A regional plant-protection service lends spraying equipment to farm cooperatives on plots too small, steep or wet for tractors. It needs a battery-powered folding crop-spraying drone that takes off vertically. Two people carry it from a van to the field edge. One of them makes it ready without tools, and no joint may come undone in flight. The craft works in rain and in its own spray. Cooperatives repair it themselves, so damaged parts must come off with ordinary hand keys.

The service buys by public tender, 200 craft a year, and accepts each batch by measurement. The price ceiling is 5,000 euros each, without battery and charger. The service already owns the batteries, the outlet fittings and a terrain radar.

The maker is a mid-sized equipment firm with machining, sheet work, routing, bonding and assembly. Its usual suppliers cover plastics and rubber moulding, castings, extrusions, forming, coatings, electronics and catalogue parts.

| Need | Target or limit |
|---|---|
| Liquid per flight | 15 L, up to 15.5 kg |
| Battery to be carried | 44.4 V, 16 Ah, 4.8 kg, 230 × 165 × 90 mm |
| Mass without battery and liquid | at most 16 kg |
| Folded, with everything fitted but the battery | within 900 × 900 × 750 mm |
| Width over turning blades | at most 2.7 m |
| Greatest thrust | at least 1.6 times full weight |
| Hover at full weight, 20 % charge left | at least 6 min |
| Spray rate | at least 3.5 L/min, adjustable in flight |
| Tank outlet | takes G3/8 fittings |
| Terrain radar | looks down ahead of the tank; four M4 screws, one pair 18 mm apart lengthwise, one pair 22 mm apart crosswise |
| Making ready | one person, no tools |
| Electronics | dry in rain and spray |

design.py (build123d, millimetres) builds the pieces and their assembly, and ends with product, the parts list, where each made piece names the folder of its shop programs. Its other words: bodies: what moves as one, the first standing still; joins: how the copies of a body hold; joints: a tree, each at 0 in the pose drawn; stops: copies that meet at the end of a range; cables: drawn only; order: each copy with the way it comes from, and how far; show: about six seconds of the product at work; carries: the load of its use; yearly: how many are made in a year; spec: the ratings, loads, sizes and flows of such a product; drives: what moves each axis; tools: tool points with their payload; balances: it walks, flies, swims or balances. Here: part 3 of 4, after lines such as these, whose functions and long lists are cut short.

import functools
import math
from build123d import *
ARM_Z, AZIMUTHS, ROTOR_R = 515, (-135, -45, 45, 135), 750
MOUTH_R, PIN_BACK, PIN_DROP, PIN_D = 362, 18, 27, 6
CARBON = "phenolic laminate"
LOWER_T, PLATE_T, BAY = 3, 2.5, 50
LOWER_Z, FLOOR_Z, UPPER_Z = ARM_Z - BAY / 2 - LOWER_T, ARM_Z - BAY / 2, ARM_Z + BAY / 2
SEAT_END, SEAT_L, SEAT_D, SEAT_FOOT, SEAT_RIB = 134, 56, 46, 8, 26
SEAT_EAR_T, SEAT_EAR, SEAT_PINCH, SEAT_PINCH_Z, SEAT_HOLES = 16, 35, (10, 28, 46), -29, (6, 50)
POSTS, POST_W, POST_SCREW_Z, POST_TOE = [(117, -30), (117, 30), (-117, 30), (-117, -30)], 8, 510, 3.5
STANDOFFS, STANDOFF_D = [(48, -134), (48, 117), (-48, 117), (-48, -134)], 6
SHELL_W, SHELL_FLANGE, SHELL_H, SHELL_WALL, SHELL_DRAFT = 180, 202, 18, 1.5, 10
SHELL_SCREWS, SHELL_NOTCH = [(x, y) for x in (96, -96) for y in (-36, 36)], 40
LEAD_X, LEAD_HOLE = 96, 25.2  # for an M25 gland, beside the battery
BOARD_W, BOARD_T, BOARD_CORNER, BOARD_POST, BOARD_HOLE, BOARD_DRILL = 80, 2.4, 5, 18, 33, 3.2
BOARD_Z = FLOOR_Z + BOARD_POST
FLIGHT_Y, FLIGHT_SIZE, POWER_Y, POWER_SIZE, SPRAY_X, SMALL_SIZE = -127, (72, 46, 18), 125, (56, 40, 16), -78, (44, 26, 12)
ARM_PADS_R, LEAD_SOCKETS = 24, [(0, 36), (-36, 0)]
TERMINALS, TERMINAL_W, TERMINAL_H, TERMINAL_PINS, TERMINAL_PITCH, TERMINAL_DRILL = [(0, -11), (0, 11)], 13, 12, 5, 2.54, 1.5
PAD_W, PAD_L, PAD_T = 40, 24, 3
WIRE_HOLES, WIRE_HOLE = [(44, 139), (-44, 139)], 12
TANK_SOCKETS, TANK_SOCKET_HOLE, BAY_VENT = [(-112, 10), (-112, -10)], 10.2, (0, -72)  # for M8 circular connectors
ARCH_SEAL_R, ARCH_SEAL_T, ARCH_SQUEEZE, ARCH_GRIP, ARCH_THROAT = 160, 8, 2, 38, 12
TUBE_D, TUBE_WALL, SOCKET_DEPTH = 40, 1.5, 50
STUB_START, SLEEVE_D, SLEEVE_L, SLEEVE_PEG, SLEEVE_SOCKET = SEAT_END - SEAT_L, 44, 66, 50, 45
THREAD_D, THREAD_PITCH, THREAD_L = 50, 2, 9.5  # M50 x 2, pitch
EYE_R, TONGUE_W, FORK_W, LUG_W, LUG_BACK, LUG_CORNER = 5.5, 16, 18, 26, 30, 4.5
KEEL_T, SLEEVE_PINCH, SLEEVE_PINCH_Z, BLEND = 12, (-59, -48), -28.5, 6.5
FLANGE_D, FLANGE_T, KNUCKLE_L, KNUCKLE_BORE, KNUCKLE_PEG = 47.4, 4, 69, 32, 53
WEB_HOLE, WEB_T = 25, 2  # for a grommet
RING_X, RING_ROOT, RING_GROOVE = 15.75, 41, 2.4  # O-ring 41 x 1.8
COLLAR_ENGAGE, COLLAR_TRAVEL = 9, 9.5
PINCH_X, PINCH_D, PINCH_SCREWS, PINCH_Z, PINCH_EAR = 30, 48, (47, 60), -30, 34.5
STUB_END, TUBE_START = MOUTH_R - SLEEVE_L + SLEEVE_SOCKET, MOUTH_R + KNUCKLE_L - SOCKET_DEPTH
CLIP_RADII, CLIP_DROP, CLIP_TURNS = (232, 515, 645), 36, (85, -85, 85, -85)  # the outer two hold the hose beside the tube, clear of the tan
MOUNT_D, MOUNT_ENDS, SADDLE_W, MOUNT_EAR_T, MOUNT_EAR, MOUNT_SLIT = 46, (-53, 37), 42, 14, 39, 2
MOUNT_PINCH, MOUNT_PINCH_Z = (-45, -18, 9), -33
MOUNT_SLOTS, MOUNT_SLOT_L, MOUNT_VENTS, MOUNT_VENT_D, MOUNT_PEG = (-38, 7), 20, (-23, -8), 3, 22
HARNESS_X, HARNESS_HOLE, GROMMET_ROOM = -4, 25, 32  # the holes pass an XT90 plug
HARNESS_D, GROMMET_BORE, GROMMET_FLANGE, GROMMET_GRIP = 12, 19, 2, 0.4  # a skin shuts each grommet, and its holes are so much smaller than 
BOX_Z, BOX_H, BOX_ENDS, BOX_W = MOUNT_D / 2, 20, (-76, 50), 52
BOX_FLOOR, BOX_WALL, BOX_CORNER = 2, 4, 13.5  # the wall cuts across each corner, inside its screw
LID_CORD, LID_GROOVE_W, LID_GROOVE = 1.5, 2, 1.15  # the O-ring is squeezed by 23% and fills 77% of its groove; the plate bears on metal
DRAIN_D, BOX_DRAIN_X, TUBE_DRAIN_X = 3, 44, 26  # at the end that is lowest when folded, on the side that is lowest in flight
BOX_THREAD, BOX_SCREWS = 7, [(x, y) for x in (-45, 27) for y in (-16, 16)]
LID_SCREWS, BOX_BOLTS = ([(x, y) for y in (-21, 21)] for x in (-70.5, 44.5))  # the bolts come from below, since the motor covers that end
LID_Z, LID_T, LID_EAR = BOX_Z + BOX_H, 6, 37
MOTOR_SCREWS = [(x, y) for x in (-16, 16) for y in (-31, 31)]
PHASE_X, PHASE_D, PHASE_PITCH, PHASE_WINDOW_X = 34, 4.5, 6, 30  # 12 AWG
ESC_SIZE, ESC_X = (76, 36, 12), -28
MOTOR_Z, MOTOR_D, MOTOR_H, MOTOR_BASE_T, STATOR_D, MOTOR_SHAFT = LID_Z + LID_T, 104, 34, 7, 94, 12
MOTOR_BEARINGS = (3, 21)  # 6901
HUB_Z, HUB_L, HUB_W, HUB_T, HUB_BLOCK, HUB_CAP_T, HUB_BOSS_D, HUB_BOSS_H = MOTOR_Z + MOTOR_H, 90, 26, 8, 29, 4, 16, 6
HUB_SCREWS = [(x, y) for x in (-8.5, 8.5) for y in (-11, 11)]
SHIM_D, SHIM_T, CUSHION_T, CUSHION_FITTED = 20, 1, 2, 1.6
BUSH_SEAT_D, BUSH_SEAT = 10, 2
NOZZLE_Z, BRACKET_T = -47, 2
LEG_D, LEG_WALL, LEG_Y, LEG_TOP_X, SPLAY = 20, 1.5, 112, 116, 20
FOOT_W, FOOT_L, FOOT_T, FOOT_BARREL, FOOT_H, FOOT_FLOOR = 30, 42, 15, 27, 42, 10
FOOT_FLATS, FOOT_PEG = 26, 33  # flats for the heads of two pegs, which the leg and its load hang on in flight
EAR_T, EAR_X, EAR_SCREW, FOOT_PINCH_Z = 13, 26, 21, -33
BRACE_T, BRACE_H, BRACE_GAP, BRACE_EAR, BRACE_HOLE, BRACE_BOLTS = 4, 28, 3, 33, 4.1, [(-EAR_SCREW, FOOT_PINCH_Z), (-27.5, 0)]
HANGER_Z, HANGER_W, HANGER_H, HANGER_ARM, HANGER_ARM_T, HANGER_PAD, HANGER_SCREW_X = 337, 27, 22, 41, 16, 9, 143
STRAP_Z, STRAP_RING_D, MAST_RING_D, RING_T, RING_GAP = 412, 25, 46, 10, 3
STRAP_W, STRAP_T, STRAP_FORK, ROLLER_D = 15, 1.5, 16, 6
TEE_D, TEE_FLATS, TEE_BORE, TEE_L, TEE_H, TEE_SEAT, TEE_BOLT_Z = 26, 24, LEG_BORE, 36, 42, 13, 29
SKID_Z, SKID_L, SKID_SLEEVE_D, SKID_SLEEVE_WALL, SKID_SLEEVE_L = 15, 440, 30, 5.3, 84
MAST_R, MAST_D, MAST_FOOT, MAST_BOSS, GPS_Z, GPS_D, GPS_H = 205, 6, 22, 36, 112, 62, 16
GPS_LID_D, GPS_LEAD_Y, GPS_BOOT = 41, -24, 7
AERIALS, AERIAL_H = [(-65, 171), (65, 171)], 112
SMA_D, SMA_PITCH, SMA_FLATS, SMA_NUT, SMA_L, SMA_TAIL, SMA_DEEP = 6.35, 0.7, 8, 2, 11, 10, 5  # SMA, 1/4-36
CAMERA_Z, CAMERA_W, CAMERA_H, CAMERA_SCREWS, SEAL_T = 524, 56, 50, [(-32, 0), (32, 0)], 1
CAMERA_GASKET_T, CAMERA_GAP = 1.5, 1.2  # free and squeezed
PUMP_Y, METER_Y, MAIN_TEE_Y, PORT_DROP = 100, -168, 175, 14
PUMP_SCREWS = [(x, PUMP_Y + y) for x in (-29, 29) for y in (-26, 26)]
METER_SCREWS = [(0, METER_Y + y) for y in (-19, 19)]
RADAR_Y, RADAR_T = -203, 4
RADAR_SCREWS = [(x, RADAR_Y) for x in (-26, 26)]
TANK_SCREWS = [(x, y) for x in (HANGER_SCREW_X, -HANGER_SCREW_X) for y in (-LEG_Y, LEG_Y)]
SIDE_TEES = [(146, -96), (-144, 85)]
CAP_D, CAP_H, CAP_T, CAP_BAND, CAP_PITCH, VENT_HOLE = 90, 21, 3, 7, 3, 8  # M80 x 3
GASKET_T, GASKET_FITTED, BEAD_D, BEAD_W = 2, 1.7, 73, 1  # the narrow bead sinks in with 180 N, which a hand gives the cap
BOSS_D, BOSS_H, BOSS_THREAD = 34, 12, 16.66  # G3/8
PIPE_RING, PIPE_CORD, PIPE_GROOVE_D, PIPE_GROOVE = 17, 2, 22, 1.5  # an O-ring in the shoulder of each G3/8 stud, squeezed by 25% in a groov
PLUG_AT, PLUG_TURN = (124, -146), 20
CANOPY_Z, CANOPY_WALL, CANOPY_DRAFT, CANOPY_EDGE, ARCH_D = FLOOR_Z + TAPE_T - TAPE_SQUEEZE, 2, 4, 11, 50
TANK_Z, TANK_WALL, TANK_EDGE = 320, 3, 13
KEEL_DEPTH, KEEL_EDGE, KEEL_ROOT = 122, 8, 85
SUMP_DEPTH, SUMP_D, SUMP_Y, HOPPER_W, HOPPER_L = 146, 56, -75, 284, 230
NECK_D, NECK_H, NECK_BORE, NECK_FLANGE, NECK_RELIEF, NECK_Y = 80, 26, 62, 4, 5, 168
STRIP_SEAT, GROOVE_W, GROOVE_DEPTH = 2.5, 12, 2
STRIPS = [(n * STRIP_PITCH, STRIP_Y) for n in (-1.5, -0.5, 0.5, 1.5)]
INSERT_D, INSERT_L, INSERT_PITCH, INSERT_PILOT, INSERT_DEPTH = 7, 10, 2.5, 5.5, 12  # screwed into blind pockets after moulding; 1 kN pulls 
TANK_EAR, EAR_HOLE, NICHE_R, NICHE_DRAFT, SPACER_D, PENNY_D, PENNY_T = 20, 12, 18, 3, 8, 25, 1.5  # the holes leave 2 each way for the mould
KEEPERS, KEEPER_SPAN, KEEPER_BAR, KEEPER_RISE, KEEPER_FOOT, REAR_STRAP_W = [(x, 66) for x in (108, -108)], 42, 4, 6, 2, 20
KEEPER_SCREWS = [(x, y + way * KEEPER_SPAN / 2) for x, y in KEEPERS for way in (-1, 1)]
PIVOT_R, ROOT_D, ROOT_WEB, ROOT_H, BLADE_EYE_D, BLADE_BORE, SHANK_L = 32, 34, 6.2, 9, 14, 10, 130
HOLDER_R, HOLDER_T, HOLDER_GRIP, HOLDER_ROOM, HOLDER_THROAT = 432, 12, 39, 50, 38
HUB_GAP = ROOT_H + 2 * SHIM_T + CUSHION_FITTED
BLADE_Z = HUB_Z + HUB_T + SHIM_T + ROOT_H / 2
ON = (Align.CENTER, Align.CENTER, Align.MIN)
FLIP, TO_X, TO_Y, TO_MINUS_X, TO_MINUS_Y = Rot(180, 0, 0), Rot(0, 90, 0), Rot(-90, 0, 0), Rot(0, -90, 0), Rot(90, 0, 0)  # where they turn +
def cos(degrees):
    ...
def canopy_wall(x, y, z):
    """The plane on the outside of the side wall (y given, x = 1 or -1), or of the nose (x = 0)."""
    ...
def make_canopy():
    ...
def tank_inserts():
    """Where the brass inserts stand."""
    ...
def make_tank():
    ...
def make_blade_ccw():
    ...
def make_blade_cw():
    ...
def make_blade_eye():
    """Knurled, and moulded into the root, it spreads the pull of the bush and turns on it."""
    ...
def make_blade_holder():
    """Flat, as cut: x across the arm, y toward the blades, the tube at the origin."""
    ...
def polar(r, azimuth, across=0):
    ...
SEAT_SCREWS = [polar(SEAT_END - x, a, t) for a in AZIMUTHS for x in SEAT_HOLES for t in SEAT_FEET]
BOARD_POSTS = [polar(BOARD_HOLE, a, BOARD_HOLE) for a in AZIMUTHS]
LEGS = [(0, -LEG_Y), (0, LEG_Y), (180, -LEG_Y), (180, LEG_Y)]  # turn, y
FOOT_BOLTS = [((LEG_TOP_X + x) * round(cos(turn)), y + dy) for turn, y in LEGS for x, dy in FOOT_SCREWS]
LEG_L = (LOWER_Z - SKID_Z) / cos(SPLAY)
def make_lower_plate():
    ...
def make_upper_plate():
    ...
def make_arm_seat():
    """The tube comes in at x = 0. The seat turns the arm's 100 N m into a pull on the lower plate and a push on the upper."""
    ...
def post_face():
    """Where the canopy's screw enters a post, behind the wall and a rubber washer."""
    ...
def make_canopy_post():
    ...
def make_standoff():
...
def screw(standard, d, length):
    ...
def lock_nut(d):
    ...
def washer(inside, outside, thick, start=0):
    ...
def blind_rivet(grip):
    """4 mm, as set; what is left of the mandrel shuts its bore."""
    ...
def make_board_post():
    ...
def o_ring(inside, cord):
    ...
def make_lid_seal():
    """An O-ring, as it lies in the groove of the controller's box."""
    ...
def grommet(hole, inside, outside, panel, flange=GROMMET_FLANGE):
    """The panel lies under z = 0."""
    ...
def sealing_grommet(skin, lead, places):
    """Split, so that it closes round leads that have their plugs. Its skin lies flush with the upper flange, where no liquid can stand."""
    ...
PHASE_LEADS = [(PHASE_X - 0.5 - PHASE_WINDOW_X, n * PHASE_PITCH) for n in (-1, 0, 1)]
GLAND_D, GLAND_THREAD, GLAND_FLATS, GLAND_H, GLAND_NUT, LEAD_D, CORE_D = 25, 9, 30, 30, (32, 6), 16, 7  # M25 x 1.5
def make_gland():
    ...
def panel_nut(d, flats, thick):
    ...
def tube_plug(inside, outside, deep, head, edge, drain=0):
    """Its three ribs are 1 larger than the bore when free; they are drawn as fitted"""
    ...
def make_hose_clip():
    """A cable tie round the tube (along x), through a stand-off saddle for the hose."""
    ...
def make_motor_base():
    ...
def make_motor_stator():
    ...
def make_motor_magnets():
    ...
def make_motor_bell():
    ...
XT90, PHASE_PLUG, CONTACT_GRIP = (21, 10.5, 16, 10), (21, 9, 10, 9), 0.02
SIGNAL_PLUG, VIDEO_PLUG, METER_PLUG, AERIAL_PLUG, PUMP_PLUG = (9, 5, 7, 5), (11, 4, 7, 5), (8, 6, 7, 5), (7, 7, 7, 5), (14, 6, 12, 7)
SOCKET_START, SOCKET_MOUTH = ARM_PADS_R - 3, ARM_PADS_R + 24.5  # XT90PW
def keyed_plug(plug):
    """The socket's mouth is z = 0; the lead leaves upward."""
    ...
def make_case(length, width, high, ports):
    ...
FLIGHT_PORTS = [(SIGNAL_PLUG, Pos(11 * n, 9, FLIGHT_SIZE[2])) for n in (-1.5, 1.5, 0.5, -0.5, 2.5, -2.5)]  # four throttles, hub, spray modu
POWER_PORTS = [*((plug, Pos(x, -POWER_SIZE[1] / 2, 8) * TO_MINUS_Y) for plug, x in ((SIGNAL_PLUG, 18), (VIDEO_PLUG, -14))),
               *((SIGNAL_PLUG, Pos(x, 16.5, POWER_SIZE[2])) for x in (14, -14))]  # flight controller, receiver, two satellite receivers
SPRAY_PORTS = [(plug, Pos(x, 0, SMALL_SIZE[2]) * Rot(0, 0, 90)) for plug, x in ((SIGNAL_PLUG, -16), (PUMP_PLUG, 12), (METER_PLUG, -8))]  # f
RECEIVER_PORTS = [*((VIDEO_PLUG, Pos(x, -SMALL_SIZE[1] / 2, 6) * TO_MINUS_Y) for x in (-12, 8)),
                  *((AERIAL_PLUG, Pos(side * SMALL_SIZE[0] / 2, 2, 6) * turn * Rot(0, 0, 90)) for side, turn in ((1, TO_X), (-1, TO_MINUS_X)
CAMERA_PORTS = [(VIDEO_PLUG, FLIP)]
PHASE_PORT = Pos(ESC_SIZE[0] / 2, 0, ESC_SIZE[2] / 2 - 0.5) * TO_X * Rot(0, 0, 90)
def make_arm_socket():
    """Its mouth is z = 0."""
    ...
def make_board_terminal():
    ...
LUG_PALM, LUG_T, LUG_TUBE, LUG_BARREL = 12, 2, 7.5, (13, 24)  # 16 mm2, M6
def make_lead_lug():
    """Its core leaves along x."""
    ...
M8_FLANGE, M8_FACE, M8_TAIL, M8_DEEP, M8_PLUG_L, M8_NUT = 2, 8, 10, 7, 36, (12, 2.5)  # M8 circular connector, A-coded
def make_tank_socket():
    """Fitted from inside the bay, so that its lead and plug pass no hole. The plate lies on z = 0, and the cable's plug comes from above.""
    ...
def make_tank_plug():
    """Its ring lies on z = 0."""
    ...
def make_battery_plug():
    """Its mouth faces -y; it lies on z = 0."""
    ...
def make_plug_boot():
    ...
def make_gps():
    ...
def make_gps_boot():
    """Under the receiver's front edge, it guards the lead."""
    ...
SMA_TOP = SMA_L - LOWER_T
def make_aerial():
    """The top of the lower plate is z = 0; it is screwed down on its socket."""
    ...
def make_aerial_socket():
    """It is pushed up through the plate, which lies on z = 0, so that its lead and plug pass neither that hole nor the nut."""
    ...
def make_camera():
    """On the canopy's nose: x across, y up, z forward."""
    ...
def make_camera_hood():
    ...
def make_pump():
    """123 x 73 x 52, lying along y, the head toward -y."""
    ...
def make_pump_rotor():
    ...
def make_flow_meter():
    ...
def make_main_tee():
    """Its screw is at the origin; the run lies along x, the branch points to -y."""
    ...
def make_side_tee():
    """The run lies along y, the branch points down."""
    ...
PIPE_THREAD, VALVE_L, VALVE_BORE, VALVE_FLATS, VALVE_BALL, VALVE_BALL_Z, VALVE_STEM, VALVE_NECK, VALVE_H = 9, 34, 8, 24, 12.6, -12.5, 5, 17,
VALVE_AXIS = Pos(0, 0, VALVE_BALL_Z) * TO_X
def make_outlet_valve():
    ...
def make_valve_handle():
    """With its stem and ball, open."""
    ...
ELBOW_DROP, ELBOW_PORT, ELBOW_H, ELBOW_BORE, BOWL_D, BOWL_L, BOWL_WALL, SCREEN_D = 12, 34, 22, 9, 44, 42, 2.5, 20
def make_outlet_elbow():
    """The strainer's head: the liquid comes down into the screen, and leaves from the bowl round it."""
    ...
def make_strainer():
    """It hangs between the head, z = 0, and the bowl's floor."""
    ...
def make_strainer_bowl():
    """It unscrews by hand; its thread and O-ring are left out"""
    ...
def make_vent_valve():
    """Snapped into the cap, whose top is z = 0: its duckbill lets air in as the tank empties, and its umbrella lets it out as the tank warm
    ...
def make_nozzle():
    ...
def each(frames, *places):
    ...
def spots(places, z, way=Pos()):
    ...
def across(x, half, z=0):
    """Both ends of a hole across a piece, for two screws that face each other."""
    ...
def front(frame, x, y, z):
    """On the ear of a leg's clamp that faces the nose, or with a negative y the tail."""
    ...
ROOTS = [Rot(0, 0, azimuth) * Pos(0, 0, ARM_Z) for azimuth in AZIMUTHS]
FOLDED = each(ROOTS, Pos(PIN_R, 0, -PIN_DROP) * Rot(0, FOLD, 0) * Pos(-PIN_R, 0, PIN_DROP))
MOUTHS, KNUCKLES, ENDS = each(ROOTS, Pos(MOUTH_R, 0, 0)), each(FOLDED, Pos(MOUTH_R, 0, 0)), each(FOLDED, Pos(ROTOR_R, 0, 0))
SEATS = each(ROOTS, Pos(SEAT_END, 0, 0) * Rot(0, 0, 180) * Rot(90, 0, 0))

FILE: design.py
CLIPS = each(ROOTS, Pos(CLIP_RADII[0], 0, 0)) + [arm * Pos(r, 0, 0) * Rot(turn, 0, 0) for r in CLIP_RADII[1:] for arm, turn in zip(FOLDED, CLIP_TURNS)]
MOTORS, HUBS = each(ENDS, Pos(0, 0, MOTOR_Z)), each(ENDS, Pos(0, 0, HUB_Z))
PIVOTS = [Pos(0, y, 0) for y in (PIVOT_R, -PIVOT_R)]
BLADES = [pivot * Pos(0, 0, BLADE_Z) * Rot(0, 0, 180) for pivot in PIVOTS]
FEET = [Pos(0, y, 0) * Rot(0, 0, turn) * Pos(LEG_TOP_X, 0, LOWER_Z) * Rot(0, -SPLAY, 0) for turn, y in LEGS]
HANGERS, TEES = each(FEET, Pos(0, 0, -HANGER_DOWN)), each(FEET, Pos(0, 0, -LEG_L))
SKIDS = [Pos(0, LEG_Y, 0) * tee for tee in TEES[::2]]
SKID_ENDS = each(SKIDS, *across(0, SKID_L / 2))
STRAP_RINGS = [foot * Pos(0, 0, (STRAP_Z - LOWER_Z) / cos(SPLAY)) * Rot(0, 0, -90) * turn for foot, turn in zip(FEET[::2], (Pos(), Rot(0, 180, 0)))]
MASTS = each(ROOTS[2:], Pos(MAST_R, 0, 0))
MAST_CLAMPS = each(MASTS, Plane.YZ.location)
MAST_HEADS = [Pos(*polar(MAST_R, azimuth), ARM_Z + GPS_Z) for azimuth in AZIMUTHS[2:]]
TANK, CANOPY = Pos(0, 0, TANK_Z), Pos(0, 0, CANOPY_Z)
KEEL_Z, SUMP_Z = TANK_Z - KEEL_DEPTH, TANK_Z - SUMP_DEPTH
NOSE = CANOPY * canopy_wall(0, 0, CAMERA_Z - CANOPY_Z).location * Pos(0, 0, CAMERA_GAP)
POST_PLACES = [Pos(x, y, FLOOR_Z) * Rot(0, 0, 180 * (x < 0)) for x, y in POSTS]
PADS = [Pos(0, FLIGHT_Y, FLOOR_Z), Pos(0, POWER_Y, FLOOR_Z), Pos(SPRAY_X, 0, FLOOR_Z) * Rot(0, 0, 90), Pos(0, POWER_Y, FLOOR_Z + PAD_T + POWER_SIZE[2])]
MODULES = each(PADS, Pos(0, 0, PAD_T))
BOARD_TOP = BOARD_Z + BOARD_T
SOCKETS = each(ROOTS, Pos(SOCKET_MOUTH, 0, BOARD_TOP + XT90[1] / 2 - ARM_Z) * TO_X * Rot(0, 0, 90))
LUGS = spots(TERMINALS, BOARD_TOP + TERMINAL_H)
PORTS = [[(plug, unit * at) for plug, at in ports] for unit, ports in zip([*MODULES, NOSE], (FLIGHT_PORTS, POWER_PORTS, SPRAY_PORTS, RECEIVER_PORTS, CAMERA_PORTS))]
PLUGGED = {kind: [at for ports in PORTS for plug, at in ports if plug == kind] for kind in (SIGNAL_PLUG, VIDEO_PLUG, METER_PLUG, AERIAL_PLUG, PUMP_PLUG)}
TANK_PORTS = spots(TANK_SOCKETS, FLOOR_Z, FLIP)
CONTROLLERS = each(ENDS, Pos(ESC_X, 0, LID_Z) * FLIP)
OUTWARD = [math.copysign(1, -y) for _, y in LEGS]  # of each leg: 1 toward the nose, -1 toward the tail
VALVE = Pos(0, SUMP_Y, SUMP_Z - BOSS_H)
ELBOW = VALVE * Pos(0, 0, -VALVE_L)
PLUG = Pos(*PLUG_AT, TANK_Z) * Rot(0, 0, PLUG_TURN)
PUMP_AXIS = Pos(0, PUMP_Y - 16, KEEL_Z - 27) * TO_Y
CAP_Z = TANK_Z + NECK_H + GASKET_FITTED + CAP_T - CAP_H
XT30_SIZE = (10.2, 5.2, 16)

if __name__ == "__main__":
    cap = functools.partial(screw, "ISO4762")
    button = functools.partial(screw, "ISO7380")

    def copies(piece, places):
        return [piece.moved(place) for place in places]

    assembly = Compound(children=[
        Pos(0, 0, LOWER_Z) * make_lower_plate(),  # Lower plate-1
        Pos(0, 0, UPPER_Z) * make_upper_plate(),  # Upper plate-1
        *copies(make_arm_seat(), SEATS),  # Arm seat
        *copies(button(4, 10), spots(SEAT_SCREWS, LOWER_Z, FLIP) + spots(SEAT_SCREWS, UPPER_Z + PLATE_T)),  # Seat screw
        *copies(cap(4, 16), each(SEATS, *(Pos(x, SEAT_EAR_T / 2, SEAT_PINCH_Z) * TO_Y for x in SEAT_PINCH))),  # Clamp bolt
        *copies(button(4, 8), each(SEATS, Pos(SEAT_L / 2, 0, SEAT_RIB))),  # Seat peg
        *copies(make_canopy_post(), POST_PLACES),  # Canopy post
        *copies(make_standoff(), spots(STANDOFFS, FLOOR_Z)),  # Standoff
        *copies(button(3, 10), spots(POSTS + STANDOFFS, LOWER_Z, FLIP) + spots(POSTS + STANDOFFS, UPPER_Z + PLATE_T)),  # Frame screw
        Pos(0, 0, LOWER_Z) * FLIP * make_lower_shell(),  # Lower shell-1
        Pos(LEAD_X, 0, LOWER_Z) * FLIP * make_gland(),  # Lead gland-1
        Pos(LEAD_X, 0, FLOOR_Z) * panel_nut(GLAND_D, *GLAND_NUT),  # Gland nut-1
        *copies(grommet(WIRE_HOLE, 5.2, 14.5, LOWER_T), spots(WIRE_HOLES, FLOOR_Z)),  # Plate grommet
        TANK_PORTS[0] * make_tank_socket(),  # Pump socket-1
        TANK_PORTS[1] * make_tank_socket(),  # Meter socket-1
        *copies(panel_nut(10, *M8_NUT), spots(TANK_SOCKETS, LOWER_Z, FLIP)),  # Socket nut
        TANK_PORTS[0] * Pos(0, 0, M8_FACE) * make_tank_plug(),  # Pump plug-1
        TANK_PORTS[1] * Pos(0, 0, M8_FACE) * make_tank_plug(),  # Meter plug-1
        Pos(*BAY_VENT, FLOOR_Z) * Cylinder(6, 0.4, align=ON),  # Bay vent-1
        Pos(0, 0, FLOOR_Z) * make_rim_seal(),  # Rim seal-1
        *copies(make_arch_seal(), each(ROOTS, Plane.YZ.offset(ARCH_SEAL_R).location)),  # Arch seal
        *copies(button(3, 10), spots(SHELL_SCREWS, LOWER_Z - SHELL_WALL, FLIP)),  # Shell screw
        *copies(lock_nut(3), spots(SHELL_SCREWS, FLOOR_Z)),  # Shell nut
        Pos(0, 0, BOARD_Z) * Rot(0, 0, 45) * make_power_board(),  # Power board-1
        *copies(make_board_post(), spots(BOARD_POSTS, FLOOR_Z)),  # Board post
        *copies(button(3, 10), spots(BOARD_POSTS, LOWER_Z, FLIP)),  # Post screw
        *copies(button(3, 8), spots(BOARD_POSTS, BOARD_TOP)),  # Board screw
        *copies(make_arm_socket(), SOCKETS),  # Arm socket
        *copies(keyed_plug(XT90), SOCKETS),  # Arm plug
        *copies(make_board_terminal(), spots(TERMINALS, BOARD_TOP)),  # Board terminal
        *copies(make_lead_lug(), LUGS),  # Lead lug
        *copies(cap(6, 10), each(LUGS, Pos(0, 0, LUG_T))),  # Lug screw
        *copies(Box(*XT30_SIZE, align=ON), [Pos(x, y, BOARD_TOP) * Rot(0, 0, 90 * (y == 0)) for x, y in LEAD_SOCKETS]),  # Lead connector
        *copies(make_module_pad(), PADS),  # Module pad
        MODULES[0] * make_case(*FLIGHT_SIZE, FLIGHT_PORTS),  # Flight controller-1
        MODULES[1] * make_case(*POWER_SIZE, POWER_PORTS),  # Power module-1
        MODULES[2] * make_case(*SMALL_SIZE, SPRAY_PORTS),  # Spray module-1
        MODULES[3] * make_case(*SMALL_SIZE, RECEIVER_PORTS),  # Receiver-1
        *copies(keyed_plug(SIGNAL_PLUG), PLUGGED[SIGNAL_PLUG]),  # Signal plug
        *copies(keyed_plug(VIDEO_PLUG), PLUGGED[VIDEO_PLUG]),  # Video plug
        *copies(keyed_plug(AERIAL_PLUG), PLUGGED[AERIAL_PLUG]),  # Aerial plug
        PLUGGED[METER_PLUG][0] * keyed_plug(METER_PLUG),  # Meter tail plug-1
        PLUGGED[PUMP_PLUG][0] * keyed_plug(PUMP_PLUG),  # Pump tail plug-1
        CANOPY * make_canopy(),  # Canopy-1
        *copies(washer(3, 8, SEAL_T), each(POST_PLACES, post_face()) + each([NOSE], *spots(CAMERA_SCREWS, -CANOPY_WALL - CAMERA_GAP, FLIP))),  # Canopy washer
        *copies(button(3, 8), each(POST_PLACES, post_face() * Pos(0, 0, CANOPY_WALL + SEAL_T))),  # Canopy screw
        NOSE * Pos(0, 0, -CAMERA_GAP) * make_camera_gasket(),  # Camera gasket-1
        NOSE * make_camera(),  # Camera-1
        NOSE * make_camera_hood(),  # Camera hood-1
        *copies(button(3, 12), each([NOSE], *spots(CAMERA_SCREWS, 3))),  # Camera screw
        *copies(lock_nut(3), each([NOSE], *spots(CAMERA_SCREWS, -CANOPY_WALL - CAMERA_GAP - SEAL_T, FLIP))),  # Camera nut
        *copies(make_aerial(), spots(AERIALS, FLOOR_Z)),  # Aerial
        *copies(make_aerial_socket(), spots(AERIALS, LOWER_Z)),  # Aerial socket
        *copies(panel_nut(SMA_D, SMA_FLATS, SMA_NUT), spots(AERIALS, FLOOR_Z)),  # Aerial nut
        *copies(make_mast_clamp(), MAST_CLAMPS),  # Mast clamp
        *copies(cap(3, 12), each(MAST_CLAMPS, Pos(EAR_T / 2, -ring_screw(MAST_RING_D)) * TO_X)),  # Mast screw
        *copies(make_mast(), each(MASTS, Pos(0, 0, MAST_FOOT + 2) * Rot(0, -90, 0))),  # Mast
        *copies(make_gps(), MAST_HEADS),  # Satellite receiver
        *copies(make_gps_boot(), each(MAST_HEADS, Pos(0, GPS_LEAD_Y))),  # Satellite boot
        *copies(make_stub_tube(), each(ROOTS, Pos(STUB_START, 0, 0))),  # Stub tube
        *copies(make_arm_seal(), each(ROOTS, Pos(STUB_START, 0, 0) * TO_X)),  # Arm seal
        *copies(make_hinge_sleeve(), MOUTHS),  # Hinge sleeve
        *copies(cap(3, 12), each(MOUTHS, *(Pos(x, KEEL_T / 2, SLEEVE_PINCH_Z) * TO_Y for x in SLEEVE_PINCH))),  # Sleeve screw
        *copies(blind_rivet((SLEEVE_D - TUBE_D) / 2 + TUBE_WALL), each(MOUTHS, *across(-SLEEVE_PEG, SLEEVE_D / 2))),  # Sleeve peg
        *copies(make_hinge_pin(), each(MOUTHS, across(-PIN_BACK, LUG_W / 2, -PIN_DROP)[0])),  # Hinge pin
        *copies(button(4, 6), each(MOUTHS, across(-PIN_BACK, LUG_W / 2, -PIN_DROP)[1])),  # Pin screw
        *copies(washer(6.2, 11, 0.8), each(MOUTHS, *across(-PIN_BACK, TONGUE_W / 2 + 0.1, -PIN_DROP))),  # Hinge washer
        *copies(make_knuckle(), KNUCKLES),  # Knuckle
        *copies(sealing_grommet(GROMMET_FLANGE / 2, HARNESS_D, [(0, 0)]), each(KNUCKLES, TO_MINUS_X)),  # Knuckle grommet
        *copies(o_ring(RING_ROOT, 1.8), each(KNUCKLES, Pos(RING_X, 0, 0) * TO_X)),  # Collar ring
        *copies(make_lock_collar(), each(KNUCKLES, Pos(COLLAR_TRAVEL - COLLAR_ENGAGE, 0, 0) * TO_X)),  # Lock collar
        *copies(make_pinch_ring(), KNUCKLES),  # Pinch ring
        *copies(cap(3, 12), each(KNUCKLES, *(Pos(x, KEEL_T / 2, PINCH_Z) * TO_Y for x in PINCH_SCREWS))),  # Ring screw
        *copies(blind_rivet((PINCH_D - TUBE_D) / 2 + TUBE_WALL), each(KNUCKLES, *across(KNUCKLE_PEG, PINCH_D / 2))),  # Ring peg
        *copies(make_outer_tube(), each(FOLDED, Pos(TUBE_START, 0, 0))),  # Outer tube
        *copies(make_hose_clip(), CLIPS),  # Hose clip
        *copies(make_motor_mount(), ENDS),  # Motor mount
        *copies(button(3, 6), each(ENDS, *across(MOUNT_PEG, MOUNT_D / 2))),  # Mount peg
        *copies(cap(4, 14), each(ENDS, Pos(MOUNT_PINCH[0], MOUNT_EAR_T / 2, MOUNT_PINCH_Z) * TO_Y)),  # Mount screw
        *copies(cap(4, 16), each(ENDS, *(Pos(x, MOUNT_EAR_T / 2 + BRACKET_T, MOUNT_PINCH_Z) * TO_Y for x in MOUNT_PINCH[1:]))),  # Bracket screw
        *copies(tube_plug(TUBE_D - 2 * TUBE_WALL, MOUNT_D - 2, 8, 2, 1, DRAIN_D), each(ENDS, Pos(MOUNT_ENDS[1], 0, 0) * TO_X)),  # Arm end plug
        *copies(make_controller_box(), each(ENDS, Pos(0, 0, BOX_Z))),  # Controller box
        *copies(sealing_grommet(GROMMET_FLANGE, HARNESS_D, [(0, 0)]), each(ENDS, Pos(HARNESS_X, 0, BOX_Z + BOX_FLOOR))),  # Box grommet

        *copies(button(3, 8), each(ENDS, *spots(BOX_SCREWS, BOX_Z + BOX_FLOOR))),  # Box screw
        *copies(make_lid_seal(), each(ENDS, Pos(0, 0, LID_Z - LID_GROOVE + LID_CORD / 2))),  # Lid seal
        *copies(make_case(*ESC_SIZE, [(PHASE_PLUG, PHASE_PORT)]), CONTROLLERS),  # Speed controller
        *copies(keyed_plug(PHASE_PLUG), each(CONTROLLERS, PHASE_PORT)),  # Phase plug
        *copies(sealing_grommet(GROMMET_FLANGE, PHASE_D, PHASE_LEADS), each(ENDS, Pos(PHASE_WINDOW_X, 0, LID_Z + (LID_T + WEB_T) / 2))),  # Phase grommet
        *copies(make_motor_plate(), each(ENDS, Pos(0, 0, LID_Z))),  # Motor plate
        *copies(screw("ISO10642", 3, 12), each(ENDS, *spots(LID_SCREWS, MOTOR_Z))),  # Plate screw
        *copies(cap(3, 25), each(ENDS, *spots(BOX_BOLTS, BOX_Z, FLIP))),  # Box bolt
        *copies(cap(4, 12), each(ENDS, *spots(MOTOR_SCREWS, LID_Z, FLIP))),  # Motor screw
        *copies(make_motor_base(), MOTORS),  # Motor base
        *copies(make_motor_stator(), MOTORS),  # Motor stator
        *copies(washer(MOTOR_SHAFT, 24, 6), each(MOTORS, *(Pos(0, 0, z) for z in MOTOR_BEARINGS))),  # Motor bearing
        *copies(make_motor_bell(), MOTORS),  # Motor bell
        *copies(make_motor_magnets(), MOTORS),  # Motor magnets
        *copies(make_hub(), HUBS),  # Hub
        *copies(make_hub_cap(), each(HUBS, Pos(0, 0, HUB_T + HUB_GAP))),  # Hub cap
        *copies(cap(3, 30), each(HUBS, *spots(HUB_SCREWS, HUB_T + HUB_GAP + HUB_CAP_T))),  # Hub screw
        *copies(button(5, 20), each(HUBS, Pos(0, 0, HUB_T + HUB_GAP + HUB_CAP_T + HUB_BOSS_H))),  # Shaft screw
        *copies(button(5, 25), each(HUBS, *each(PIVOTS, Pos(0, 0, HUB_T + HUB_GAP + HUB_CAP_T)))),  # Blade screw
        *copies(make_blade_bush(), each(HUBS, *each(PIVOTS, Pos(0, 0, HUB_T - BUSH_SEAT)))),  # Blade bush
        *copies(washer(BUSH_SEAT_D + 0.5, SHIM_D, SHIM_T), each(HUBS, *each(PIVOTS, Pos(0, 0, HUB_T), Pos(0, 0, HUB_T + SHIM_T + ROOT_H)))),  # Blade washer
        *copies(washer(BUSH_SEAT_D + 0.5, SHIM_D, CUSHION_T), each(HUBS, *each(PIVOTS, Pos(0, 0, HUB_T + HUB_GAP - CUSHION_FITTED)))),  # Blade cushion
        *copies(make_blade_ccw(), each(ENDS[::2], *BLADES)),  # Blade CCW
        *copies(make_blade_cw(), each(ENDS[1::2], *BLADES)),  # Blade CW
        *copies(make_blade_eye(), each(ENDS, *BLADES)),  # Blade eye
        *copies(make_blade_holder(), each(FOLDED, Plane.YZ.offset(HOLDER_R).location)),  # Blade holder
        *copies(make_nozzle_bracket(), ENDS),  # Nozzle bracket
        *copies(make_nozzle(), each(ENDS, Pos(0, 0, NOZZLE_Z))),  # Nozzle
        *copies(button(4, 8), each(ENDS, Pos(0, 0, NOZZLE_Z + BRACKET_T))),  # Nozzle screw
        *copies(make_leg_socket(), FEET),  # Leg socket
        *copies(button(4, 10), spots(FOOT_BOLTS, FLOOR_Z)),  # Socket screw
        *copies(make_leg_brace(), [Pos(0, side * (LEG_Y + (EAR_T + BRACE_T) / 2), LOWER_Z) * TO_MINUS_Y for side in (-1, 1)]),  # Leg brace
        *copies(cap(4, 25), [front(f, x, out * (EAR_T / 2 + BRACE_T), z) for f, out in zip(FEET, OUTWARD) for x, z in BRACE_BOLTS]),  # Brace bolt
        *copies(lock_nut(4), [front(f, x, -out * EAR_T / 2, z) for f, out in zip(FEET, OUTWARD) for x, z in BRACE_BOLTS]),  # Brace nut
        *copies(cap(4, 20), [front(h, EAR_SCREW, EAR_T / 2, 0) for h in HANGERS]),  # Leg bolt
        *copies(lock_nut(4), [front(h, EAR_SCREW, -EAR_T / 2, 0) for h in HANGERS]),  # Leg nut
        *copies(make_leg(), each(FEET, Pos(0, 0, -FOOT_FLOOR) * TO_X)),  # Leg
        *copies(button(3, 6), each(FEET, *across(0, FOOT_FLATS / 2, -FOOT_PEG))),  # Socket peg
        *copies(make_strap_ring(), STRAP_RINGS),  # Strap ring
        *copies(cap(3, 25), each(STRAP_RINGS, STRAP_SCREW)),  # Strap screw
        *copies(washer(3.2, ROLLER_D, STRAP_W, -(STRAP_RING_D + STRAP_W) / 2), each(STRAP_RINGS, STRAP_SCREW)),  # Strap roller
        Pos(0, -LEG_Y, 0) * make_front_strap(),  # Front strap-1
        *copies(make_tank_hanger(), HANGERS),  # Tank hanger
        *copies(button(3, 6), each(HANGERS, *across(0, HANGER_W / 2))),  # Hanger peg
        *copies(make_skid_tee(), TEES),  # Skid tee
        *copies(cap(4, 30), each(TEES, *(Pos(TEE_FLATS / 2, 0, z) * TO_X for z in (0, TEE_BOLT_Z)))),  # Tee bolt
        *copies(lock_nut(4), each(TEES, *(Pos(-TEE_FLATS / 2, 0, z) * TO_MINUS_X for z in (0, TEE_BOLT_Z)))),  # Tee nut
        *copies(make_skid(), each(SKIDS, Pos(0, -SKID_L / 2, 0) * Rot(0, 0, 90))),  # Skid
        *copies(make_skid_sleeve(), each(SKID_ENDS, TO_X)),  # Skid sleeve
        *copies(tube_plug(LEG_D - 2 * LEG_WALL, SKID_SLEEVE_D - 1, 12, 8, 7), SKID_ENDS),  # Skid plug
        TANK * make_tank(),  # Tank-1
        *copies(washer(4, INSERT_D, INSERT_L, -INSERT_L), each([TANK], *tank_inserts())),  # Tank insert
        *copies(washer(5.3, SPACER_D, TANK_EAR), spots(TANK_SCREWS, TANK_Z, FLIP)),  # Tank spacer
        *copies(washer(5.3, PENNY_D, PENNY_T), spots(TANK_SCREWS, TANK_Z - TANK_EAR, FLIP)),  # Tank washer
        *copies(cap(5, 40), spots(TANK_SCREWS, TANK_Z - TANK_EAR - PENNY_T, FLIP)),  # Tank screw
        *copies(make_strap_keeper(), spots(KEEPERS, TANK_Z)),  # Strap keeper
        *copies(button(4, 8), spots(KEEPER_SCREWS, TANK_Z + KEEPER_FOOT)),  # Keeper screw
        Pos(0, KEEPERS[0][1], TANK_Z) * make_rear_strap(),  # Rear strap-1
        *copies(make_battery_strip(), spots(STRIPS, TANK_Z - STRIP_SEAT)),  # Battery strip
        Pos(0, NECK_Y, TANK_Z) * make_filler_neck(),  # Filler neck-1
        Pos(0, NECK_Y, CAP_Z) * make_tank_cap(),  # Tank cap-1
        Pos(0, NECK_Y, CAP_Z + CAP_H - CAP_T - GASKET_T) * make_cap_gasket(),  # Cap gasket-1
        Pos(0, NECK_Y, CAP_Z + CAP_H) * make_vent_valve(),  # Vent valve-1
        Pos(0, SUMP_Y, SUMP_Z) * make_outlet_boss(),  # Outlet boss-1
        VALVE * make_outlet_valve(),  # Outlet valve-1
        VALVE * make_valve_handle(),  # Valve handle-1
        *copies(o_ring(PIPE_RING, PIPE_CORD), each([VALVE, ELBOW], Pos(0, 0, -PIPE_GROOVE / 2))),  # Outlet ring
        ELBOW * Pos(0, 0, -ELBOW_H) * make_strainer(),  # Strainer-1
        ELBOW * Pos(0, 0, -ELBOW_H) * make_strainer_bowl(),  # Strainer bowl-1
        ELBOW * make_outlet_elbow(),  # Outlet elbow-1
        Pos(0, PUMP_Y, KEEL_Z) * make_pump(),  # Pump-1
        PUMP_AXIS * make_pump_rotor(),  # Pump rotor-1
        Pos(0, METER_Y, KEEL_Z) * make_flow_meter(),  # Flow meter-1
        Pos(0, RADAR_Y, KEEL_Z - RADAR_T) * make_radar_bracket(),  # Radar bracket-1
        *copies(cap(4, 10), spots(PUMP_SCREWS + METER_SCREWS, KEEL_Z - 3, FLIP) + spots(RADAR_SCREWS, KEEL_Z - RADAR_T, FLIP)),  # Keel screw
        Pos(0, MAIN_TEE_Y, KEEL_Z) * Rot(0, 0, 180) * make_main_tee(),  # Main tee-1
        Pos(0, MAIN_TEE_Y, KEEL_Z - PORT_DROP) * FLIP * cap(4, 20),  # Main tee screw-1
        *copies(make_side_tee(), spots(SIDE_TEES, LOWER_Z)),  # Side tee
        *copies(button(4, 8), spots(SIDE_TEES, FLOOR_Z)),  # Side tee screw
        PLUG * make_battery_plug(),  # Battery plug-1
        PLUG * make_plug_boot(),  # Plug boot-1
    ])


# ---------------------------------------------------------------- the product
def point(frame, x=0, y=0, z=0):
    return [round(v, 2) for v in (frame * Pos(x, y, z)).position]


def way(frame, x=0, y=0, z=0):
    return [round(v, 5) for v in (frame * Pos(x, y, z)).position - frame.position]


def named(name, count, group=0):
    """The copies of a piece in one group of this many."""
    return [f"{name}-{group * count + n}" for n in range(1, count + 1)]


def on_arm(k, *names):
    """The copies on arm k; a name may come with the number that each arm has."""
    return [copy for name in names for copy in (named(name, 1, k) if isinstance(name, str) else named(*name, k))]


def blades(k):
    return named("Blade CW" if k % 2 else "Blade CCW", 2, k // 2)


def made(name, material, finish, **more):
    return {name: {"folder": name.lower().replace(" ", "_"), "material": material, "finish": finish, **more}}


def bought(what, finish, material, grams, **more):
    return {"bought": what, "finish": finish, "material": material, "grams": grams, **more}


def thread(male, d, pitch, start, end):
    return {"male": male, "d": d, "pitch": pitch, "from": list(start), "to": list(end)}


def run(body, frame, radius, *corners):
    """A cable's points through these corners, each bent to this radius."""
    p = [Vector(*c) for c in corners]
    stops = [(p[0], (p[1] - p[0]).normalized())]
    for a, b, c in zip(p, p[1:], p[2:]):
        u, v = (b - a).normalized(), (c - b).normalized()
        reach = radius * math.tan(math.acos(u.dot(v)) / 2)
        stops += [(b - u * reach, u), (b + v * reach, v)]
    stops.append((p[-1], (p[-1] - p[-2]).normalized()))
    stops = [s for s, t in zip(stops, [None, *stops]) if t is None or (s[0] - t[0]).length > 0.5]
    return [[body, point(frame, *at), way(frame, *along)] for at, along in stops]


def wire(d, *corners, finish="black rubber", bend=3.3):
    return {"d": d, "finish": finish, "through": run("frame", Pos(), bend * d, *corners)}


def put(names, along=None, travel=30, **more):
    return {"put": [names] if isinstance(names, str) else names, **({"from": list(along), "travel": travel} if along else {}), **more}


def group(name, steps, along, travel):
    return [{"group": name, "steps": steps}, put("@" + name, along, travel)]


UP, DOWN, FORWARD, BACK = (0, 0, 1), (0, 0, -1), (0, -1, 0), (0, 1, 0)
ALUMINIUM, BLACK, SILVER, WEAVE, HOSE = "aluminium 6061-T6", "#17181b anodised aluminium", "aluminium", "#1f2124 plastic", "#d9dcdc plastic"
HARD_ALUMINIUM = "aluminium 7075-T6"
MOTOR = "brushless outrunner motor 9416, 100 KV, 44.4 V, 3000 W peak"
PUMP = "brushless motor with diaphragm pump head, 44.4 V 60 W, 5 L/min, 3.5 bar, IP67, PWM speed input"
CAMERA = "FPV camera 12 V 3 W with two lamps, clear hood and a socket in its back"
OUTLET = "bowl strainer, G3/8 male with O-ring groove to 12 mm push-in, swivelling head, 50-mesh screen 20 x 40"
SHUT_OFF = "mini ball valve G3/8, male with O-ring groove to female, T handle, polypropylene, 10 bar"
LEAD_PLUG = "anti-spark battery plug, two 10 mm poles, 60 V 180 A, 300 A for a minute, with boot"
M8_KINDS = {"Pump": "3 pins, 60 V, 3 A", "Meter": "4 pins, 30 V, 3 A"}  # neither plug fits the other socket
GROMMET_KINDS = {"Knuckle": "with a wiping lip for a 12 mm cable", "Box": "for a 12 mm cable", "Phase": "for three 4.5 mm leads"}
SATELLITE = "GNSS receiver with compass, 5 V 0.5 W"

# Every screw in a tapped hole is set with medium thread locker; the nuts have nylon inserts.
PIECES = {
    **made("Lower plate", CARBON, WEAVE), **made("Upper plate", CARBON, WEAVE), **made("Radar bracket", CARBON, WEAVE),
    **made("Stub tube", CARBON, WEAVE), **made("Outer tube", CARBON, WEAVE), **made("Leg", CARBON, WEAVE), **made("Skid", CARBON, WEAVE), **made("Mast", CARBON, WEAVE),
    **made("Arm seat", ALUMINIUM, BLACK), **made("Canopy post", ALUMINIUM, BLACK), **made("Standoff", ALUMINIUM, BLACK), **made("Mast clamp", ALUMINIUM, BLACK),
    **made("Hinge sleeve", HARD_ALUMINIUM, BLACK, threads=[thread(True, THREAD_D, THREAD_PITCH, (-1.2, 0, 0), (-THREAD_L, 0, 0))]), **made("Knuckle", HARD_ALUMINIUM, BLACK),
    **made("Lock collar", ALUMINIUM, BLACK, threads=[thread(False, THREAD_D, THREAD_PITCH, (0, 0, 0), (0, 0, COLLAR_ENGAGE))]), **made("Pinch ring", ALUMINIUM, BLACK),
    **made("Hinge pin", "alloy steel 42CrMo4", "nickel"), **made("Blade bush", "stainless steel 303", "stainless steel"), **made("Blade eye", "brass C360", "brass"),
    **made("Motor mount", ALUMINIUM, SILVER), **made("Controller box", ALUMINIUM, SILVER), **made("Motor plate", ALUMINIUM, SILVER), **made("Nozzle bracket", "aluminium 5052-H32", SILVER),
    **made("Hub", ALUMINIUM, BLACK), **made("Hub cap", ALUMINIUM, BLACK),
    **made("Blade CCW", "PA6-GF30", "#484a4d plastic"), **made("Blade CW", "PA6-GF30", "#484a4d plastic"),
    **made("Blade holder", "foam", "#202124 foam"), **made("Skid sleeve", "foam", "#202124 foam"), **made("Module pad", "foam", "#202124 foam"), **made("Arch seal", "foam", "#c9ccce foam"),
    **made("Leg socket", ALUMINIUM, BLACK), **made("Leg brace", ALUMINIUM, BLACK), **made("Tank hanger", ALUMINIUM, BLACK), **made("Strap ring", ALUMINIUM, BLACK), **made("Skid tee", ALUMINIUM, BLACK),
    **made("Canopy", "ASA", "#dfe4ec plastic"), **made("Lower shell", "ASA", "#dfe4ec plastic"),
    **made("Tank", "HDPE", "#e3e6ea plastic"), **made("Filler neck", "HDPE", "#e3e6ea plastic", threads=[thread(True, NECK_D, CAP_PITCH, (0, 0, NECK_H - 3), (0, 0, NECK_FLANGE + NECK_RELIEF))]),
    **made("Tank cap", "HDPE", "black plastic", threads=[thread(False, NECK_D, CAP_PITCH, (0, 0, 0), (0, 0, CAP_H - CAP_T - 6))]),
    **made("Outlet boss", "HDPE", "#e3e6ea plastic"), **made("Cap gasket", "rubber FKM", "black rubber"), **made("Arm seal", "rubber EPDM", "black rubber"),
    **made("Battery strip", "felt", "#1b1c22 felt"),
    **made("Camera gasket", "rubber EPDM", "black rubber"), **made("Power board", "FR4", "green"),
    **{name: {"bought": size, **({"finish": "stainless steel"} if size.startswith("ISO") else {})} for size, names in {
        "ISO4762 M3x12": ["Mast screw", "Sleeve screw", "Ring screw"], "ISO4762 M3x25": ["Strap screw", "Box bolt"], "ISO4762 M3x30": ["Hub screw"], "ISO4762 M4x10": ["Keel screw"], "ISO4762 M4x12": ["Motor screw"],
        "ISO4762 M4x14": ["Mount screw"], "ISO4762 M4x16": ["Bracket screw", "Clamp bolt"], "ISO4762 M4x20": ["Leg bolt", "Main tee screw"], "ISO4762 M4x25": ["Brace bolt"], "ISO4762 M4x30": ["Tee bolt"],
        "ISO4762 M5x40": ["Tank screw"], "ISO4762 M6x10": ["Lug screw"],
        "ISO7380 M3x6": ["Hanger peg", "Socket peg"], "ISO7380 M3x8": ["Canopy screw", "Box screw", "Board screw"], "ISO7380 M3x10": ["Frame screw", "Shell screw", "Post screw"], "ISO7380 M3x12": ["Camera screw"],
        "ISO7380 M4x6": ["Pin screw"], "ISO7380 M4x8": ["Seat peg", "Nozzle screw", "Side tee screw", "Keeper screw"], "ISO7380 M4x10": ["Socket screw", "Seat screw"], "ISO7380 M5x20": ["Shaft screw"], "ISO7380 M5x25": ["Blade screw"],
        "ISO10642 M3x12": ["Plate screw"], "ISO10511 M3": ["Shell nut", "Camera nut"], "ISO10511 M4": ["Leg nut", "Brace nut", "Tee nut"], "ORING 41x1.8": ["Collar ring"]}.items() for name in names},
    "Mount peg": {"bought": "ISO7380 M3x6", "finish": "blackened steel"},
    "Sleeve peg": bought("stainless blind rivet 4 x 8, dome, grip 2.5 to 4.5", "stainless steel", "stainless steel 304", 1.3, set=True),  # set wet with the tube's glue; it leaves the bore to the cable
    "Ring peg": bought("stainless blind rivet 4 x 10, dome, grip 4.5 to 6.5", "stainless steel", "stainless steel 304", 1.5, set=True),
    "Tank insert": bought("self-tapping brass insert M4, 7 x 10, coarse thread for soft plastics", "brass", "brass", 1.6,
                          threads=[thread(False, 4, 0.7, (0, 0, 0), (0, 0, -INSERT_L)), thread(True, INSERT_D, -INSERT_PITCH, (0, 0, 0), (0, 0, -INSERT_L))]),
    "Tank spacer": bought("aluminium round spacer M5 x 20, plain, outside 8", SILVER, "aluminium", 1.5),
    "Tank washer": bought("penny washer M5 x 25, 1.5 thick, stainless", "stainless steel", "stainless steel 304", 5.5),
    "Strap roller": bought("nylon sleeve 3.2 x 6 x 15", "black plastic", "PA6", 0.4),
    "Strap keeper": bought("footman loop for 20 mm webbing, stainless", "stainless steel", "stainless steel 304", 9),
    "Front strap": bought("double-sided hook-and-loop strap 15 x 500", "#1b1c22 fabric", "fabric", 5, flexible=True),
    "Rear strap": bought("double-sided hook-and-loop strap 20 x 600", "#1b1c22 fabric", "fabric", 8, flexible=True),
    "Rim seal": bought("self-adhesive closed-cell EPDM foam tape 6 x 6", "#c9ccce foam", "foam", 5),
    "Bay vent": bought("vent membrane on a self-adhesive polyester ring, 12 across, IP67", "white plastic", "PET", 0.1),  # the barometer breathes through it
    "Board post": bought("hexagon standoff M3 x 18, female-female, nylon", "black plastic", "PA6", 0.5, threads=[thread(False, 3, 0.5, (0, 0, 0), (0, 0, BOARD_POST))]),
    "Canopy washer": bought("self-adhesive EPDM washer 3 x 8 x 1", "black rubber", "rubber EPDM", 0.05),
    "Hinge washer": bought("ptfe washer 6.2 x 11 x 0.8", "white plastic", "PTFE", 0.1),
    "Blade washer": bought("ptfe washer 10.5 x 20 x 1", "white plastic", "PTFE", 0.5),
    "Blade cushion": bought("EPDM washer 10.5 x 20 x 2, 70 Shore A", "black rubber", "rubber EPDM", 0.6),
    "Plate grommet": bought("split sealing grommet for a 12 mm hole, 3 mm panel, for a 5 mm bundle", "black rubber", "rubber", 1.4, flexible=True),
    **{f"{place} grommet": bought(f"split sealing grommet for a 25 mm hole, 2 mm panel, {kind}", "black rubber", "rubber EPDM", 3, flexible=True) for place, kind in GROMMET_KINDS.items()},
    "Lid seal": bought("O-ring 97 x 1.5, EPDM, 70 Shore A", "black rubber", "rubber EPDM", 0.6),
    "Outlet ring": {"bought": "ORING 17x2", "material": "rubber FKM"},
    "Lead gland": bought("cable gland M25 x 1.5, cable 9 to 17 mm, nylon, IP68", "black plastic", "PA6", 19, threads=[thread(True, GLAND_D, 1.5, (0, 0, 0), (0, 0, -GLAND_THREAD))]),
    "Gland nut": bought("locknut M25 x 1.5, nylon", "black plastic", "PA6", 2.8, threads=[thread(False, GLAND_D, 1.5, (0, 0, 0), (0, 0, GLAND_NUT[1]))]),
    "Vent valve": bought("duckbill and umbrella vent valve for an 8 mm hole, FKM, opens inward at 2 mbar and outward at 10 mbar", "black rubber", "rubber FKM", 1),
    "Arm end plug": bought("ribbed tube plug for a 40 x 1.5 tube, with drain hole", "#9a9da1 plastic", "LDPE", 4),
    "Skid plug": bought("domed, ribbed tube plug for a 20 x 1.5 tube", "black plastic", "LDPE", 5),
    "Hose clip": bought("cable tie 4.8 mm with stand-off saddle for an 8 mm hose", "black plastic", "PA6", 2),
    "Motor base": bought(MOTOR, SILVER, "aluminium", 105, threads=[thread(False, 4, 0.7, (x, y, 0), (x, y, MOTOR_BASE_T)) for x, y in MOTOR_SCREWS]),
    "Motor stator": bought(MOTOR, "copper", "copper", 370),
    "Motor bearing": bought(MOTOR, "steel", "steel", 11),
    "Motor magnets": bought(MOTOR, "steel", "steel", 122),
    "Motor bell": bought(MOTOR, BLACK, "aluminium", 102, threads=[*(thread(False, 3, 0.5, (x, y, MOTOR_H), (x, y, MOTOR_H - 6.5)) for x, y in HUB_SCREWS),
                                                                 thread(False, 5, 0.8, (0, 0, MOTOR_H + HUB_T + HUB_GAP - 0.5), (0, 0, MOTOR_H + HUB_T + HUB_GAP - 12.5))]),
    "Speed controller": bought("brushless speed controller 44.4 V 85 A, potted, sensorless, with a settable speed limit, supply and throttle leads and a three-pole motor socket", "black plastic", "plastic", 85),
    "Flight controller": bought("flight controller 5 V 2 W with gyroscopes, accelerometers and barometer", "#34363a plastic", "plastic", 87),
    "Power module": bought("power module and CAN hub, 44.4 V in, 5 V 3 A and 12 V 2 A out", "#34363a plastic", "plastic", 45),
    "Spray module": bought("spray module 44.4 V 3 A with pump output (supply and PWM speed signal) and flow meter input", "#34363a plastic", "plastic", 25),
    "Receiver": bought("radio and video link 2.4 GHz, 12 V 3 W", "#34363a plastic", "plastic", 20),
    "Satellite receiver": bought(SATELLITE, "white plastic", "plastic", 41.8), "Satellite boot": bought(SATELLITE, "black plastic", "plastic", 0.2),
    "Aerial": bought("whip aerial 2.4 GHz, SMA", "black rubber", "plastic", 9, threads=[thread(False, SMA_D, SMA_PITCH, (0, 0, SMA_TOP - SMA_DEEP), (0, 0, SMA_TOP))]),
    "Aerial socket": bought("SMA bulkhead socket, rear mount, sealed, with coaxial lead", "brass", "brass", 3, threads=[thread(True, SMA_D, SMA_PITCH, (0, 0, 0), (0, 0, SMA_L))]),
    "Aerial nut": bought("SMA panel nut 1/4-36", "brass", "brass", 0.5, threads=[thread(False, SMA_D, SMA_PITCH, (0, 0, 0), (0, 0, SMA_NUT))]),
    "Camera": bought(CAMERA, "#33383f plastic", "plastic", 55), "Camera hood": bought(CAMERA, "clear", "PC", 7),
    "Arm socket": bought("XT90PW board socket, 90 A", "yellow plastic", "PA6", 9), "Arm plug": bought("XT90 cable plug, 90 A", "yellow plastic", "PA6", 8),
    "Phase plug": bought("keyed three-pole motor plug, 4 mm contacts, 80 A, sealed to IP67", "black plastic", "PA6", 6),
    "Signal plug": bought("keyed signal plug, four poles at 1.5 mm, 2 A", "white plastic", "PA6", 0.4), "Aerial plug": bought("keyed coaxial plug, mini-FAKRA, 50 ohm", "black plastic", "PA6", 0.8),
    "Video plug": bought("keyed signal plug, six poles at 1.25 mm, 1 A", "white plastic", "PA6", 0.4), "Meter tail plug": bought("keyed signal plug, three poles at 2 mm, 2 A", "white plastic", "PA6", 0.5),
    "Pump tail plug": bought("keyed power plug, three poles at 4.2 mm, 600 V, 9 A", "black plastic", "PA6", 1.5),
    "Board terminal": bought("brass board terminal M6, 13 x 13, 25 pins, 180 A, 300 A for a minute", "tin", "brass", 15, threads=[thread(False, 6, 1, (0, 0, TERMINAL_H), (0, 0, 2))]),
    "Lead lug": bought("ring terminal 16 mm2, M6, with heat-shrink sleeve", "tin", "copper", 5),
    **{f"{unit} socket": bought(f"circular connector M8 A, {rating}, panel, rear mount, IP67, with lead", "nickel", "brass", 6,
                                threads=[thread(True, 10, 0.75, (0, 0, 0), (0, 0, M8_FACE)), thread(False, 8, 1, (0, 0, M8_FACE), (0, 0, M8_FACE - M8_DEEP))]) for unit, rating in M8_KINDS.items()},
    **{f"{unit} plug": bought(f"circular cable plug M8 A, {rating}, straight, IP67", "black plastic", "PA6", 7, threads=[thread(True, 8, 1, (0, 0, 0), (0, 0, 1 - M8_DEEP))]) for unit, rating in M8_KINDS.items()},
    "Socket nut": bought("panel nut M10 x 0.75", "nickel", "brass", 1, threads=[thread(False, 10, 0.75, (0, 0, 0), (0, 0, M8_NUT[1]))]),
    "Lead connector": bought("XT30U board socket with its cable plug, 15 A", "yellow plastic", "PA6", 2),
    "Battery plug": bought(LEAD_PLUG, "#e2b04a plastic", "PA6", 40), "Plug boot": bought(LEAD_PLUG, "#24272c plastic", "PA6", 12),
    "Pump": bought(PUMP, "black plastic", "plastic", 290), "Pump rotor": bought(PUMP, "steel", "steel", 98),
    "Flow meter": bought("turbine flow meter 0.3 to 6 L/min, 5 V, 8 mm push-in", "black plastic", "plastic", 35),
    "Main tee": bought("push-in tee 8 mm with mounting eye", "black plastic", "PBT", 12),
    "Side tee": bought("push-in tee 8 mm with an M4 brass insert", "#2c4684 plastic", "PBT", 12, threads=[thread(False, 4, 0.7, (0, 0, 0), (0, 0, -7))]),
    "Outlet valve": bought(SHUT_OFF, "black plastic", "PP", 14, threads=[thread(True, BOSS_THREAD, 1.337, (0, 0, 0), (0, 0, PIPE_THREAD)), thread(False, BOSS_THREAD, 1.337, (0, 0, -VALVE_L), (0, 0, PIPE_THREAD + 0.5 - VALVE_L))]),
    "Valve handle": bought(SHUT_OFF, "black plastic", "PP", 3),
    "Outlet elbow": bought(OUTLET, "black plastic", "PP", 28, threads=[thread(True, BOSS_THREAD, 1.337, (0, 0, 0), (0, 0, PIPE_THREAD))]),
    "Strainer bowl": bought(OUTLET, "black plastic", "PP", 15),
    "Strainer": bought(OUTLET, "stainless steel", "stainless steel 316", 3),
    "Nozzle": bought("flat-fan spray nozzle 110-025, 1 L/min at 3 bar, with anti-drip valve, 8 mm push-in, M4 brass insert", "black plastic", "acetal", 14, threads=[thread(False, 4, 0.7, (0, 0, 0), (0, 0, -7))]),
}

BODIES = {"frame": ["Lower plate-1"], "tank cap": ["Tank cap-1", "Cap gasket-1", "Vent valve-1"], "pump rotor": ["Pump rotor-1"], "valve handle": ["Valve handle-1"]}
JOINTS = [{"name": "pump", "type": "hinge", "on": "frame", "moves": "pump rotor", "at": point(PUMP_AXIS), "axis": BACK},
          {"name": "valve", "type": "hinge", "on": "frame", "moves": "valve handle", "at": point(VALVE * VALVE_AXIS), "axis": [-1, 0, 0], "range": [0, 90], "holds_by": ["Outlet valve-1", "Valve handle-1"]},
          {"name": "filler", "type": "screw", "on": "frame", "moves": "tank cap", "at": [0, NECK_Y, CAP_Z], "axis": UP, "pitch": CAP_PITCH, "range": [0, 2160], "comes_out": True}]
BOARD_PARTS = named("Arm socket", 4) + named("Lead connector", 2) + named("Board terminal", 2)
MODULE_NAMES = ["Flight controller-1", "Power module-1", "Spray module-1", "Receiver-1"]
PLUG_NAMES = {SIGNAL_PLUG: "Signal plug", VIDEO_PLUG: "Video plug", METER_PLUG: "Meter tail plug", AERIAL_PLUG: "Aerial plug", PUMP_PLUG: "Pump tail plug"}
MATED = [(f"{PLUG_NAMES[plug]}-{PLUGGED[plug].index(at) + 1}", unit, at) for unit, ports in zip([*MODULE_NAMES, "Camera-1"], PORTS) for plug, at in ports]  # plug, unit, place
CAMERA_LEAD = ["Video plug-3", "Video plug-4"]  # at the receiver and at the camera
JOINS = [["Filler neck-1", "Tank-1", "weld"], ["Outlet boss-1", "Tank-1", "weld"], ["Vent valve-1", "Tank cap-1", "snap"],
         ["Cap gasket-1", "Tank cap-1", "press"],  # it is sprung in behind the crests of the cap's thread
         ["Battery plug-1", "Tank-1", "rests"],  # it lies there on its lead until a battery is fitted
         *([ring, "Lower plate-1", "snap"] for ring in named("Plate grommet", 2)), ["Rim seal-1", "Lower plate-1", "glue"], ["Bay vent-1", "Lower plate-1", "glue"],
         *([ring, post, "glue"] for ring, post in zip(named("Canopy washer", 4), named("Canopy post", 4))),
         *([strip, "Tank-1", "press"] for strip in named("Battery strip", 4)),  # self-adhesive, pressed onto the flame-treated floor of its seat
         *(["Front strap-1", roller, "tie"] for roller in named("Strap roller", 2)), *(["Rear strap-1", keeper, "tie"] for keeper in named("Strap keeper", 2)),
         *([plug, unit, "press"] for plug, unit, _ in MATED),  # held by their sprung contacts and pulled by hand
         *([connector, "Power board-1", "solder"] for connector in BOARD_PARTS),
         *([pad, under, "glue"] for pad, under in zip(named("Module pad", 4), ["Lower plate-1"] * 3 + ["Power module-1"])),
         *([pad, module, "glue"] for pad, module in zip(named("Module pad", 4), MODULE_NAMES))]
STOPS, DRIVES = [], [{"joint": "pump", "by": ["Pump-1", "Pump rotor-1"], "rated": 0.15, "peak": 0.3, "speed": 3000 * 6}]
